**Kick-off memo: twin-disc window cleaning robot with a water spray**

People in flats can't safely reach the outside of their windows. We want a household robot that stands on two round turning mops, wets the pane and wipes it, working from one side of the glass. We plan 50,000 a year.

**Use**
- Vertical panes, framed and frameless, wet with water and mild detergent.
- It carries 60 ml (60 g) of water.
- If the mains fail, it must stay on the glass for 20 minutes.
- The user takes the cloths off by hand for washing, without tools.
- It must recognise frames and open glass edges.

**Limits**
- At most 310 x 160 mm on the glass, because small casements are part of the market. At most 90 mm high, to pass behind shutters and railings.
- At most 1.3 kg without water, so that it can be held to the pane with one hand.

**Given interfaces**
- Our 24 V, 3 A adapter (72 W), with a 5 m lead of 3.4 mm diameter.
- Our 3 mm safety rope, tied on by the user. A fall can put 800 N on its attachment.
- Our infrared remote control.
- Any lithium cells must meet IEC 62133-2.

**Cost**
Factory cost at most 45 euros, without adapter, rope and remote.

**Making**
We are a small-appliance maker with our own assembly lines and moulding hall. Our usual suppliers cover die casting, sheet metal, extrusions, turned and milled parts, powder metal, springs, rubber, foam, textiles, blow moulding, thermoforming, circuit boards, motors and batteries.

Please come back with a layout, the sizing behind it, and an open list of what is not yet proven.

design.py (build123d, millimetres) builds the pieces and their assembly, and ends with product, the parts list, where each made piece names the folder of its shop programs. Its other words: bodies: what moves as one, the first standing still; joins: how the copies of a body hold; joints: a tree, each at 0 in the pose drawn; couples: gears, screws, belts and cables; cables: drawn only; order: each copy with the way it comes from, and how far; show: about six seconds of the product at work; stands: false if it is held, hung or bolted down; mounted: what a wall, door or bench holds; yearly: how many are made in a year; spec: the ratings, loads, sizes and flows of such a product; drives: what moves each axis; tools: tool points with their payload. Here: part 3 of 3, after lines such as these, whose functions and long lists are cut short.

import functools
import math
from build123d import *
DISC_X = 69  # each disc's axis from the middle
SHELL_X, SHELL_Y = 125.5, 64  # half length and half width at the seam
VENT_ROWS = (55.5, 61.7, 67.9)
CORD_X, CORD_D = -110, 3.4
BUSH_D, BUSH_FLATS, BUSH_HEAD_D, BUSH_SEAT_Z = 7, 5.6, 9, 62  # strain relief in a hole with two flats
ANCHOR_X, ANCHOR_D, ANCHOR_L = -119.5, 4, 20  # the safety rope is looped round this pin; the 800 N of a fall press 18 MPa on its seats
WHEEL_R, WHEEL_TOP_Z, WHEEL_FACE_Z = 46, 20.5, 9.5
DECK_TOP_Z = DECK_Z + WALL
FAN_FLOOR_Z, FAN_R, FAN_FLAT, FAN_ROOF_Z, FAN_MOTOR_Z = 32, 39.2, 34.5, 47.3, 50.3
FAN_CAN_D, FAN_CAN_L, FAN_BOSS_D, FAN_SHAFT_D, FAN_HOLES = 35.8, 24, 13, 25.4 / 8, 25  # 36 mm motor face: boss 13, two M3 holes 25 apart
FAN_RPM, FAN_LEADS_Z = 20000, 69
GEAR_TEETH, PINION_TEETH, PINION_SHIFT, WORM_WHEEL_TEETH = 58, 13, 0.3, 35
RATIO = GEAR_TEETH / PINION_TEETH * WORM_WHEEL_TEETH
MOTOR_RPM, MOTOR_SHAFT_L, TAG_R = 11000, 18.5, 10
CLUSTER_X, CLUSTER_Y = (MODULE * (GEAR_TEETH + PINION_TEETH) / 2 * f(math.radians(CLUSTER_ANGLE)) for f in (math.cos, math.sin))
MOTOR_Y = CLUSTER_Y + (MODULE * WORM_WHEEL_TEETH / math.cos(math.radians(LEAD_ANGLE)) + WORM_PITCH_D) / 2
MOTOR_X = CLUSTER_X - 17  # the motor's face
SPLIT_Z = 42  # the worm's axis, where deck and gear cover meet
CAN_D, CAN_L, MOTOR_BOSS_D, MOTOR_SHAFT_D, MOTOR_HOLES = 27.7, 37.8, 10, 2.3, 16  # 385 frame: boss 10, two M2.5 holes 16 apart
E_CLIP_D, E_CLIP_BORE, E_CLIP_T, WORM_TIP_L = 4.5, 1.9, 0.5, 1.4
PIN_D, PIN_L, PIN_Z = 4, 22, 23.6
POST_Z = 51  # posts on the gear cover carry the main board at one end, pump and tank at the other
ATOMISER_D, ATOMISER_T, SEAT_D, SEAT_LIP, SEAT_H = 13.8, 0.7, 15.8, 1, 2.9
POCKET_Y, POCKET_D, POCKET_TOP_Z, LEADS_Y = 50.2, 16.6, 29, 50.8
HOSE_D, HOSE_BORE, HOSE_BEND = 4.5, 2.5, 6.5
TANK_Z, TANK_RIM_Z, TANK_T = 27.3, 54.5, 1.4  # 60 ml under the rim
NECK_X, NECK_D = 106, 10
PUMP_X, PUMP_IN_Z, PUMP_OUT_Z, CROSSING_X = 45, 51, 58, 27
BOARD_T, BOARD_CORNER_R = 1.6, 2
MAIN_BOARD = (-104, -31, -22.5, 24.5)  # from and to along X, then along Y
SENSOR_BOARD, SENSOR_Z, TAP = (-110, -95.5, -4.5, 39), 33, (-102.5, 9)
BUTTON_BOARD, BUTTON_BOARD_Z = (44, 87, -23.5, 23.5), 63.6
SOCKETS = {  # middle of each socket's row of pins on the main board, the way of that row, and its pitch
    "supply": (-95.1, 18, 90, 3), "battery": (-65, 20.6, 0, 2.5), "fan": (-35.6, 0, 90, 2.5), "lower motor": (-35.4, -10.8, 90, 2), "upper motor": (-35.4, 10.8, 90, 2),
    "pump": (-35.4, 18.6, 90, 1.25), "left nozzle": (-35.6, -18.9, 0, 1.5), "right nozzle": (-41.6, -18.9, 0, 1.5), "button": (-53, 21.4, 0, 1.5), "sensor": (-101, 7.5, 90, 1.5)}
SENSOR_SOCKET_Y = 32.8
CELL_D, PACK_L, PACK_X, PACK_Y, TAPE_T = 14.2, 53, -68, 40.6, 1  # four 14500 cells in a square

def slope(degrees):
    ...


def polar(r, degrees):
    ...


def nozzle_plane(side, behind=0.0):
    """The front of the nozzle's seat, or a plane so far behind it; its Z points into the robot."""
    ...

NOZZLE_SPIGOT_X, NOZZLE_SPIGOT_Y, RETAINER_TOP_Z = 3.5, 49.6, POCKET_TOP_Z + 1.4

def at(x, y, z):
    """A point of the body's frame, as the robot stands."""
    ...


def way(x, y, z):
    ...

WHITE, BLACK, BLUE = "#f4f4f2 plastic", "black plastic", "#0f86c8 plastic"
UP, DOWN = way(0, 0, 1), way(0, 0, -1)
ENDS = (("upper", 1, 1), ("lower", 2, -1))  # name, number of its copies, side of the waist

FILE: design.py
def made(name, material, finish, **more):
    return {name: {"folder": name.lower().replace(" ", "_"), "material": material, "finish": finish, **more}}


def copies(name, numbers):
    return [f"{name}-{n}" for n in (range(1, numbers + 1) if isinstance(numbers, int) else numbers)]


def tapped(d, pitch, spots, deep):
    return [{"male": False, "d": d, "pitch": pitch, "from": [x, y, 0], "to": [x, y, deep]} for x, y in spots]


def put(names, side=UP, travel=60, **more):
    return {"put": [names] if isinstance(names, str) else names, "from": side, "travel": travel, **more}


def copies_in(steps):
    """Every copy that these steps put together."""
    return [name for step in steps for name in (copies_in(step["steps"]) if "steps" in step else step["put"]) if not name.startswith("@")]


def moulded_on(group, insert, piece, side=UP):
    """The piece is moulded round its insert, not slid on"""
    return {"group": group, "steps": [{"put": [insert]}, put(piece, side, 30)]}


def drive_steps(n, end):
    """Order of assembly of one disc's gearbox. Before it is closed, both meshes and the pin get 1.5 g of grease for plastics, which is not drawn"""
    ahead, inward, outward = way(end, 0, 0), way(0, -end, 0), way(0, end, 0)
    return [
        put([f"Bearing outer ring-{2 * n - 1}", f"Bearing inner ring-{2 * n - 1}"]),
        put(f"Gear pin-{n}"),
        moulded_on(f"output {n}", f"Output shaft-{n}", f"Output gear-{n}"),
        put(f"@output {n}"),
        moulded_on(f"cluster {n}", f"Pinion-{n}", f"Cluster gear-{n}"),
        {"group": f"motor {n}", "steps": [
            {"put": [f"Drive motor-{n}", f"Drive motor rotor-{n}"]},
            put(f"Motor plate-{n}", ahead, 30),
            put(copies("Drive motor screw", (2 * n - 1, 2 * n)), ahead, 30),
            put(f"Worm-{n}", ahead, 30),  # pressed on by its shoulder, with the shaft's tail on the anvil
            put([f"Worm bearing outer ring-{n}", f"Worm bearing inner ring-{n}"], ahead, 10),
            put(f"Worm clip-{n}", outward, 10),
            put(f"@cluster {n}", inward, 20)]},
        put(f"@motor {n}"),
        {"group": f"lid {n}", "steps": [{"put": [f"Gear cover-{n}"]}, put([f"Bearing outer ring-{2 * n}", f"Bearing inner ring-{2 * n}"], DOWN, 20)]},  # pressed by its outer ring; it then slips on the shaft
        put(f"@lid {n}"),
        put(copies("Gear cover screw", range(4 * n - 3, 4 * n + 1)))]


def nozzle_steps(n, name):
    return [
        {"group": f"nozzle {n}", "steps": [
            {"put": [f"{name} nozzle pod-1"]},
            put(f"Nozzle seat-{n}", UP, 25),
            put(f"Atomiser-{n}", UP, 25),
            put(f"Nozzle O-ring-{n}", UP, 25),
            put(f"Nozzle retainer-{n}", UP, 25)]},
        put(f"@nozzle {n}", DOWN),
        put(copies("Pod screw", (2 * n - 1, 2 * n)), DOWN)]


def disc_steps(n):
    return [
        put(f"Wheel seal-{n}", DOWN),
        put(f"Seal face-{n}", DOWN),
        moulded_on(f"wheel {n}", f"Wheel hub-{n}", f"Wheel-{n}", DOWN),
        put(f"@wheel {n}", DOWN),
        put(f"Wheel screw-{n}", DOWN),
        put(f"Rim gasket-{n}", DOWN),
        {"group": f"cloth {n}", "steps": [{"put": [f"Pad-{n}"]}, put(f"Pad hem-{n}", UP, 30)]},
        {"group": f"mop {n}", "steps": [{"put": [f"Pad ring-{n}"]}, put(f"@cloth {n}", DOWN, 30)]},  # the sewn pad is stretched over the ring's rim
        put(f"@mop {n}", DOWN)]


def wire(d, colour, *corners):
    """A wire in straight runs, bent at each corner to a little over three diameters."""
    points = [Vector(corner) for corner in corners]
    runs = [(b - a).normalized() for a, b in zip(points, points[1:])]
    stations = [(points[0], runs[0])]
    for corner, before, after in zip(points[1:], runs, runs[1:]):
        reach = 3.3 * d * slope(before.get_angle(after) / 2)
        stations += [(corner - before * reach, before), (corner + after * reach, after)]
    return {"d": d, "finish": f"{colour} rubber", "through": [["chassis", at(*spot), way(*heading)] for spot, heading in [*stations, (points[-1], runs[-1])]]}


def loom(socket, d, colours, rise_z, run):
    """Wires that rise from a socket of the main board. run(k) gives the further corners of the wire k pitches off the middle.
    Their keyed crimp plugs are not drawn"""
    x, y, turn, pitch = SOCKETS[socket]
    wires = []
    for pin, colour in enumerate(colours):
        k = pin - (len(colours) - 1) / 2
        foot = Vector(x, y) + Vector(polar(k * pitch, turn))
        wires.append(wire(d, colour, (foot.X, foot.Y, MAIN_TOP_Z + 1), (foot.X, foot.Y, rise_z), *run(k)))
    return wires


def to_motor_tag(end, k):
    """The last corners to a drive motor's upper or lower tag."""
    tag_x, y, z = DISC_X + MOTOR_X - CAN_L - 2.5, MOTOR_Y + 1.2 + 2.4 * k, SPLIT_Z - 2 * TAG_R * k
    return [(end * (tag_x - 5.8), end * y, 66.5), (end * (tag_x - 5.8), end * y, z), (end * tag_x, end * MOTOR_Y, z)]


def to_atomiser(side, k):
    """The last corners: under the hose, down the pod's groove and to the front of the atomiser."""
    joint, x = nozzle_plane(side, SEAT_LIP - 0.4).from_local_coords((0.5 - ATOMISER_D / 2, 0.8 * k, 0)), -POCKET_D / 2 - 1.1
    return [(-12 + k, side * 41.5 + k, 62.5), (-10.5 + k, side * 42 + k, 35), (x, joint.Y, 34), (x, joint.Y, joint.Z), joint]


def supply_core(colour, k):
    """From the lead's bush to the side-entry socket, in a loop long enough to plug it in with the cover lying beside the base."""
    y, z = SOCKETS["supply"][1] + k * SOCKETS["supply"][3], MAIN_TOP_Z + 2.4
    return wire(1.4, colour, (CORD_X + 1.5 * k, 0, BUSH_SEAT_Z - 4), (CORD_X + 1.5 * k, 0, 50), (CORD_X + 1.5 * k, -31, 50), (CORD_X - 2 + 1.5 * k, -31, 38.5), (CORD_X - 6 - 1.5 * k, -18, 38.5),
                (CORD_X - 6 - 1.5 * k, -12, z), (CORD_X - 6 - 1.5 * k, y, z), (MAIN_BOARD[0] + 2, y, z))


PAIR, MAIN_TOP_Z, PUMP_TAG = ("red", "black"), POST_Z + BOARD_T, (PUMP_X + 35, (PUMP_IN_Z + PUMP_OUT_Z) / 2)
BUTTON_PLUG_Z, SENSOR_PLUG_Z, PACK_END_X = BUTTON_BOARD_Z + BOARD_T + 1.8, SENSOR_Z - 1.8, PACK_X + PACK_L / 2
DRIVE_MOTOR = "brushed DC motor RS-385, 24 V 11000 rpm 16 mNm, with suppression capacitors"
FAN_MOTOR = "ventilated brushless fan motor 3624, 24 V 55 W 20000 rpm, wound for 1700 rpm/V, speed-regulating driver for 10 to 26 V and Hall sensors inside"
HOSE = {"bought": "silicone hose 2.5 x 4.5", "material": "silicone", "finish": "#dfe6e8 plastic", "tube": HOSE_D}

ORDER = [
    *moulded_on("base", "Rope anchor pin-1", "Base plate-1", DOWN)["steps"],
    put("Duct gasket-1"),
    {"group": "deck", "steps": [{"put": ["Duct deck-1"]}, put("Tap membrane-1", DOWN, 20)]},
    put("@deck"),
    put(copies("Deck screw", 6)),
    *[step for _, n, end in ENDS for step in drive_steps(n, end)],
    {"group": "fan unit", "steps": [
        {"put": ["Fan housing-1"]},
        put(["Fan motor-1", "Fan motor rotor-1"]),
        put(copies("Fan motor screw", 2), DOWN),
        # The welded impeller is balanced on its bore to G6.3, by milling its trim rim; this is no step here
        {"group": "impeller", "steps": [*moulded_on("rotor", "Impeller hub-1", "Fan impeller-1")["steps"], put("Impeller shroud-1", DOWN, 20)]},
        put("@impeller", DOWN)]},  # the shaft's tail stands on the press's anvil, so that the bearings take no force
    put("@fan unit"),
    put(copies("Fan housing screw", 4)),
    *nozzle_steps(1, "Left"),
    *nozzle_steps(2, "Right"),
    {"group": "tank", "steps": [{"put": ["Water tank-1"]}, put("Tank lid-1", UP, 20), put("Neck gasket-1", UP, 20)]},
    put("@tank"),
    put(copies("Tank screw", 3)),
    put("Pump-1"),
    put(copies("Pump screw", 2)),
    {"put": ["Return hose-1", "Suction hose-1", "Pressure hose-1", "Cross hose-1"], "in_place": "threaded"},
    {"put": copies("Hose clip", 6), "in_place": "opened"},  # opened with pliers and slid along their hoses
    put("Tap O-ring-1"),
    put("Sensor board-1"),
    put(copies("Sensor board screw", 2)),
    put("Main board-1"),
    put(copies("Main board screw", 4)),
    put("Battery tape-1"),
    put("Battery-1"),
    {"group": "cover", "steps": [
        {"put": ["Top cover-1"]},
        put("Button-1", DOWN),
        put("Button board-1", DOWN),
        put(copies("Button board screw", 2), DOWN),
        put("Cord grommet-1", UP, 20)]},
    put("@cover"),
    put(copies("Shell screw", 8), DOWN),
    put("Filler cap-1", UP, 25),
    *disc_steps(1),
    *disc_steps(2),
]
TURNING = {
    **{f"{name} disc": [f"{piece}-{n}" for piece in ("Wheel", "Wheel hub", "Rim gasket", "Wheel screw", "Pad ring", "Pad", "Pad hem", "Output shaft", "Output gear")] + copies("Bearing inner ring", (2 * n - 1, 2 * n)) for name, n, _ in ENDS},
    **{f"{name} cluster": [f"Pinion-{n}", f"Cluster gear-{n}"] for name, n, _ in ENDS},
    **{f"{name} worm": [f"{piece}-{n}" for piece in ("Drive motor rotor", "Worm", "Worm bearing inner ring", "Worm clip")] for name, n, _ in ENDS},
    "fan": ["Fan motor rotor-1", "Impeller hub-1", "Fan impeller-1", "Impeller shroud-1"],
}

# The robot walks by pivoting on one pad while the other wipes. Here the upper pad is the one that grips the pane, so its motor swings the chassis.
product = {
    "name": "Twin-disc window cleaning robot",
    "yearly": 50000,
    "pieces": {
        **made("Base plate", "ABS", WHITE),
        **made("Top cover", "ABS", WHITE),
        **made("Pad", "fabric", "#8b8b8b fabric"),
        **made("Pad ring", "PP", WHITE),
        **made("Wheel", "acetal (POM)", WHITE),
        **made("Wheel hub", "sintered stainless steel", "stainless steel"),
        **made("Rim gasket", "foam", "#b4b4b4 foam"),
        **made("Wheel seal", "foam", "#3a3a3a foam"),
        **made("Seal face", "PET", "#2e2e2e plastic"),
        **made("Duct gasket", "foam", "#3a3a3a foam"),
        **made("Duct deck", "ABS", BLACK),
        **made("Output shaft", "stainless steel 303", "stainless steel"),
        **made("Output gear", "PA6-GF30", "#ece5cf plastic"),
        **made("Pinion", "sintered steel", "steel"),
        **made("Cluster gear", "acetal (POM)", WHITE),
        **made("Worm", "brass C360", "brass"),
        **made("Motor plate", "galvanised steel DX51D", "zinc steel"),
        **made("Gear cover", "ABS", BLACK),
        **made("Fan housing", "ABS", BLACK),
        **made("Impeller hub", "brass C360", "brass"),
        **made("Fan impeller", "PA6-GF30", "#3c3c3c plastic"),
        **made("Impeller shroud", "PA6-GF30", "#3c3c3c plastic"),
        **made("Left nozzle pod", "ABS", WHITE),
        **made("Right nozzle pod", "ABS", WHITE),
        **made("Nozzle seat", "silicone", "black rubber"),
        **made("Nozzle retainer", "ABS", WHITE),
        **made("Water tank", "ABS", "#cfe0ea plastic"),
        **made("Tank lid", "ABS", "#cfe0ea plastic"),
        **made("Neck gasket", "foam", "#3a3a3a foam"),
        **made("Filler cap", "silicone", BLUE),
        **made("Button", "silicone", BLUE),
        **made("Battery tape", "foam", "#3a3a3a foam"),
        **made("Main board", "FR4", "#1d7a45 plastic"),
        **made("Sensor board", "FR4", "#1d7a45 plastic"),
        **made("Button board", "FR4", "#1d7a45 plastic"),
        "Drive motor": {"bought": DRIVE_MOTOR, "material": "steel", "finish": "zinc steel", "grams": 48, "threads": tapped(2.5, 0.45, [(MOTOR_HOLES / 2, 0), (-MOTOR_HOLES / 2, 0)], -3.5)},
        "Drive motor rotor": {"bought": DRIVE_MOTOR, "material": "steel", "finish": "copper", "grams": 27},
        "Fan motor": {"bought": FAN_MOTOR, "material": "steel", "finish": "zinc steel", "grams": 70, "threads": tapped(3, 0.5, [(0, FAN_HOLES / 2), (0, -FAN_HOLES / 2)], 4.6)},
        "Fan motor rotor": {"bought": FAN_MOTOR, "material": "steel", "finish": "steel", "grams": 40},
        # The bearings are the sealed kind, 688-2RS, which keep the vacuum out of the gearbox
        "Bearing inner ring": {"bought": "BEARING 688"},
        "Bearing outer ring": {"bought": "BEARING 688"},
        "Worm bearing inner ring": {"bought": "BEARING 683"},
        "Worm bearing outer ring": {"bought": "BEARING 683"},
        "Worm clip": {"bought": f"DIN6799 {E_CLIP_BORE}"},
        "Pad hem": {"bought": "knitted elastic binding 7 x 2, sewn to a loop", "material": "fabric", "finish": "#7c7c7c fabric", "grams": 2},
        "Gear pin": {"bought": f"ISO2338 {PIN_D}x{PIN_L}"},
        "Atomiser": {"bought": "ultrasonic mesh atomiser 13.8 mm, 160 kHz 1.5 W", "material": "stainless steel 316", "finish": "stainless steel", "grams": 0.6},
        "Nozzle O-ring": {"bought": "ORING 11x1.5"},
        "Tap O-ring": {"bought": "ORING 6x1.5"},
        "Tap membrane": {"bought": "self-adhesive waterproof vent membrane 7 mm, on a PET carrier", "material": "PET", "finish": WHITE, "grams": 0.02},
        "Pump": {"bought": "micro diaphragm water pump 5 V 0.6 W, 40 ml/min, 20 kPa, with check valves", "material": "ABS", "finish": "#b9bcc0 plastic", "grams": 14},
        "Hose clip": {"bought": "spring band hose clip 4.5 mm", "material": "stainless steel 304", "finish": "stainless steel", "grams": 0.2},
        "Suction hose": HOSE,
        "Pressure hose": HOSE,
        "Cross hose": HOSE,
        "Return hose": HOSE,
        "Battery": {"bought": "lithium-ion battery pack 4S 14500, 14.8 V 1 Ah, rated for 4 A, with balancing protection board, 5 A fuse and thermistor", "material": "PVC", "finish": "#1250c4 plastic", "grams": 88},
        "Cord grommet": {"bought": "snap-in strain relief grommet and cord clamp for a 3.4 mm lead, with two flats", "material": "PA6", "finish": WHITE, "grams": 0.4},
        "Rope anchor pin": {"bought": f"ISO2338 {ANCHOR_D}x{ANCHOR_L}", "material": "stainless steel 304", "finish": "stainless steel"},  # the rope comes loose in the box
        # These three kinds of machine screw come with a nylon locking patch
        "Wheel screw": {"bought": "ISO7045 M3x8", "material": "stainless steel 304", "finish": "stainless steel"},
        "Fan motor screw": {"bought": "ISO7045 M3x6"},
        "Drive motor screw": {"bought": "ISO7045 M2.5x4"},
        "Pod screw": {"bought": "countersunk tapping screw 2.6 x 8, black stainless", "material": "stainless steel 304", "finish": "blackened steel", "grams": 0.3, "threads": [{"male": True, "d": 2.6, "pitch": -1.1, "from": [0, 0, -1.3], "to": [0, 0, -8]}]},
        **{name: {"bought": "TAPPING 2.9x9.5"} for name in ("Shell screw", "Gear cover screw")},
        **{name: {"bought": "TAPPING 2.9x8"} for name in ("Deck screw", "Fan housing screw")},
        **{name: {"bought": "TAPPING 2.2x6.5"} for name in ("Tank screw", "Pump screw", "Main board screw", "Sensor board screw", "Button board screw")},
    },
    "bodies": {**TURNING, "chassis": [name for name in copies_in(ORDER) if not any(name in body for body in TURNING.values())]},
    "joins": [
        *[join for n in (1, 2) for join in (
            [f"Pad-{n}", f"Pad hem-{n}", "sew"],
            [f"Pad ring-{n}", f"Wheel-{n}", "snap"],
            [f"Wheel-{n}", f"Wheel hub-{n}", "overmould"],
            [f"Rim gasket-{n}", f"Wheel-{n}", "press"],
            [f"Wheel seal-{n}", "Base plate-1", "glue"],
            [f"Seal face-{n}", f"Wheel seal-{n}", "glue"],
            [f"Output gear-{n}", f"Output shaft-{n}", "overmould"],
            [f"Cluster gear-{n}", f"Pinion-{n}", "overmould"],
            [f"Worm clip-{n}", f"Worm-{n}", "snap"],
            [f"Gear pin-{n}", "Duct deck-1", "press"],
            [f"Worm-{n}", f"Drive motor rotor-{n}", "press"],
            [f"Bearing outer ring-{2 * n - 1}", "Duct deck-1", "press"],
            [f"Bearing outer ring-{2 * n}", f"Gear cover-{n}", "press"])],
        ["Base plate-1", "Rope anchor pin-1", "overmould"],
        ["Duct gasket-1", "Base plate-1", "glue"],
        ["Tap membrane-1", "Duct deck-1", "glue"],
        ["Neck gasket-1", "Tank lid-1", "glue"],
        ["Fan impeller-1", "Impeller hub-1", "overmould"],
        ["Impeller hub-1", "Fan motor rotor-1", "press"],
        # Ultrasonic welds, drawn as melted down, without their energy directors
        ["Impeller shroud-1", "Fan impeller-1", "weld"],
        ["Nozzle retainer-1", "Left nozzle pod-1", "weld"],
        ["Nozzle retainer-2", "Right nozzle pod-1", "weld"],
        ["Tank lid-1", "Water tank-1", "weld"],
        ["Filler cap-1", "Tank lid-1", "press"],
        *[[f"{hose_name} hose-1", end, "press"] for hose_name, ends in (
            ("Suction", ("Water tank-1", "Pump-1")), ("Pressure", ("Pump-1", "Nozzle retainer-2")),
            ("Cross", ("Nozzle retainer-2", "Nozzle retainer-1")), ("Return", ("Nozzle retainer-1", "Water tank-1"))) for end in ends],
        *[[f"Hose clip-{n}", f"{hose_name} hose-1", "clamp"] for n, hose_name in enumerate(("Suction", "Return", "Cross", "Return", "Pressure", "Cross"), 1)],
        ["Battery tape-1", "Duct deck-1", "glue"],
        ["Battery-1", "Battery tape-1", "glue"],
        ["Cord grommet-1", "Top cover-1", "snap"],
    ],
    # Every axis turns without end. The key's 0.5 mm stroke is a bending of its web, and has no joint
    "joints": [
        {"name": "upper disc", "type": "hinge", "on": "upper disc", "moves": "chassis", "at": at(DISC_X, 0, DECK_TOP_Z), "axis": DOWN},
        {"name": "lower disc", "type": "hinge", "on": "chassis", "moves": "lower disc", "at": at(-DISC_X, 0, DECK_TOP_Z), "axis": UP},
        *[joint for name, _, end in ENDS for joint in (
            {"name": f"{name} cluster", "type": "hinge", "on": "chassis", "moves": f"{name} cluster", "at": at(end * (DISC_X + CLUSTER_X), end * CLUSTER_Y, SPLIT_Z), "axis": UP},
            {"name": f"{name} worm", "type": "hinge", "on": "chassis", "moves": f"{name} worm", "at": at(end * (DISC_X + MOTOR_X), end * MOTOR_Y, SPLIT_Z), "axis": way(end, 0, 0)})],
        {"name": "fan", "type": "hinge", "on": "chassis", "moves": "fan", "at": at(0, 0, FAN_MOTOR_Z), "axis": UP},
    ],
    "couples": [couple for name, n, _ in ENDS for couple in (
        {"follows": f"{name} cluster", "drive": f"{name} disc", "ratio": -GEAR_TEETH / PINION_TEETH, "between": [f"Pinion-{n}", f"Output gear-{n}"]},
        {"follows": f"{name} worm", "drive": f"{name} cluster", "ratio": WORM_WHEEL_TEETH, "between": [f"Worm-{n}", f"Cluster gear-{n}"]})],
    "drives": [
        # 16 mNm rated (0.9 A) and 23 mNm at the bridge's limit, through 156 to 1 at 60 %, greased; the speed is that without load
        *[{"joint": f"{name} disc", "by": [f"Drive motor-{n}", f"Drive motor rotor-{n}"], "rated": 1.5, "peak": 2.1, "speed": round(6 * MOTOR_RPM / RATIO)} for name, n, _ in ENDS],
        {"joint": "fan", "by": ["Fan motor-1", "Fan motor rotor-1"], "rated": 0.02, "peak": 0.04, "speed": 6 * FAN_RPM},
    ],
    "tools": [{"on": "Water tank-1", "at": at(DISC_X + 13, -29, 43), "payload_kg": 0.06}],  # the water
    "order": ORDER,
    # Rails: 24 V 3 A from the adapter, through a 7 A Micro-Fit plug, the 4 A fuse, a shunt and the inlet MOSFET to the bus; 14.8 V 2 A, and briefly 3.6 A, from the battery, through a diode to the bus
    #   when the mains fail; 0.3 A up to 16.7 V from the charger chip, only while parked; 5 V 0.6 A for pump and buzzer; 3.3 V 0.1 A for controller, sensors and key.
    # In cleaning: fan 1.5 A, wiping disc 0.9 A, pivot disc 0.35 A, spray and logic 0.15 A, in all 2.9 A. The controller reads the shunt and slows the discs before the sum passes 3 A.
    # Fan motor: its own driver on the bus; 36 W for 5 l/s at 3,000 Pa, and 55 W at most, with the discs at rest; four wires (bus, ground, PWM, tacho) from the "fan" socket.
    #   On the battery, which the bus itself holds in, the discs stop once both pads are on the pane, and the fan is held to 2,000 Pa and 29 W at most: 20 minutes take 10.2 of the pack's 14.8 Wh at most.
    # Disc motors: a DRV8870 each, limited to 1.2 A, whose shunt also feels the frame; a pair from "upper motor" and "lower motor". The worms' friction and the shorted motors hold, so there are no brakes.
    # Pump: low-side MOSFET, a pair from "pump", whose 1 A PicoBlade socket takes no other lead's plug. Atomisers: half a DRV8870, a coil and a blocking capacitor each, a pair from "left nozzle" and "right nozzle".
    # Gyro with accelerometer in one chip, and barometer: I2C, four wires from "sensor"; the accelerometer tells where upright is; the barometer reads the duct, so it also tells a frameless edge, where a pad loses its vacuum.
    # Key, lamps and infrared receiver: six wires from "button"; the key stops discs and spray, and leaves the fan on.
    # Battery: plus, thermistor and minus from "battery".
    "cables": [
        # The lead hangs on for 5 m to the adapter; it is drawn only to the shell's lower end
        {"d": CORD_D, "finish": "#f4f4f2 rubber", "through": [["chassis", at(CORD_X, 0, BUSH_SEAT_Z - 4), UP], ["chassis", at(CORD_X, 0, BUSH_SEAT_Z + 4), UP],
                                                              *[["chassis", at(x, 0, BUSH_SEAT_Z + 16), way(-1, 0, 0)] for x in (CORD_X - 12, -SHELL_X - 1)]]},
        supply_core("red", 0.5),
        supply_core("black", -0.5),
        *loom("battery", 1.2, ("red", "white", "black"), 68.2, lambda k: [(-57, 34 - 1.5 * k, 64), (PACK_END_X + 7, 36 - 1.5 * k, 60), (PACK_END_X + 7, 36 - 1.5 * k, 49), (PACK_END_X, 36 - 1.5 * k, 49)]),
        *loom("fan", 1.3, (*PAIR, "blue", "yellow"), FAN_LEADS_Z, lambda k: [(-FAN_CAN_D / 2 - 0.9, 1.6 * k, FAN_LEADS_Z)]),
        *loom("upper motor", 1.2, PAIR, 66.5, lambda k: [(-18, 24 + 1.5 * k, 66.5), (10, 32 + 1.5 * k, 66.5), *to_motor_tag(1, k)]),
        *loom("lower motor", 1.2, PAIR, 66.5, lambda k: to_motor_tag(-1, k)),
        *loom("pump", 1, PAIR, 66, lambda k: [(-18, 28 + 1.2 * k, 63.5), (22, 26 + 1.2 * k, 63.5), (42, 18 + 1.2 * k, 60), (84 + 1.4 * k, 17 + 1.2 * k, 59),
                                             (88 + 2 * k, -7 * k, PUMP_TAG[1]), (PUMP_TAG[0], -7 * k, PUMP_TAG[1])]),
        *loom("left nozzle", 0.7, PAIR, 62.5, lambda k: to_atomiser(-1, k)),
        *loom("right nozzle", 0.7, PAIR, 62.5, lambda k: [(-41.6 + k, 27 - k, 62.5), *to_atomiser(1, -k)]),
        *loom("button", 0.9, ("red", *["white"] * 5), 69.5, lambda k: [(-30, 30 - k, 69.5), (15 - k / 2, 28 - k, 69.5), (32 - k / 2, -1.5 * k, BUTTON_PLUG_Z), (BUTTON_BOARD[0] + 3, -1.5 * k, BUTTON_PLUG_Z)]),
        *loom("sensor", 0.8, ("red", *["white"] * 3), 62.6, lambda k: [(-107, 9.5 + k, 61), (-107, 10.5 + k, 43 + k / 2), (-114.5, SENSOR_SOCKET_Y + 1.5 * k, 41 + k / 2), (-114.5, SENSOR_SOCKET_Y + 1.5 * k, SENSOR_PLUG_Z),
                                                                      (SENSOR_BOARD[0] + 3, SENSOR_SOCKET_Y + 1.5 * k, SENSOR_PLUG_Z)]),
    ],
    "show": [
        {"move": {"fan": 1440}, "seconds": 0.6, "steady": True},
        *[{"move": {"fan": 1440 * (2 + k), "upper disc": swing, "lower disc": wipe}, "seconds": 1.1} for k, (swing, wipe) in enumerate(((45, -400), (15, 0), (70, -400), (35, 0), (0, 360)))],
    ],
    "stands": False,
    # Nothing is bolted down: 3,000 Pa press each pad on the pane with 38 N, and friction holds it there
    "mounted": ["Pad-1"],
    "spec": {
        "size": [140, 80, 278], "volts": 24, "watts": 72, "run_hours": 0.33,
        "grams": 1140,
        "flows": [
            {"of": "air", "in": at(DISC_X + 24, 6, WHEEL_FACE_Z), "out": at(0, FAN_R + 4, VENT_ROWS[1]), "bore": 3},
            *[{"of": "water", "in": at(NECK_X, 0, TANK_RIM_Z - 3), "out": at(NOZZLE_SPIGOT_X, side * NOZZLE_SPIGOT_Y, POCKET_TOP_Z - 4), "bore": 1} for side in (1, -1)]],
    },
}
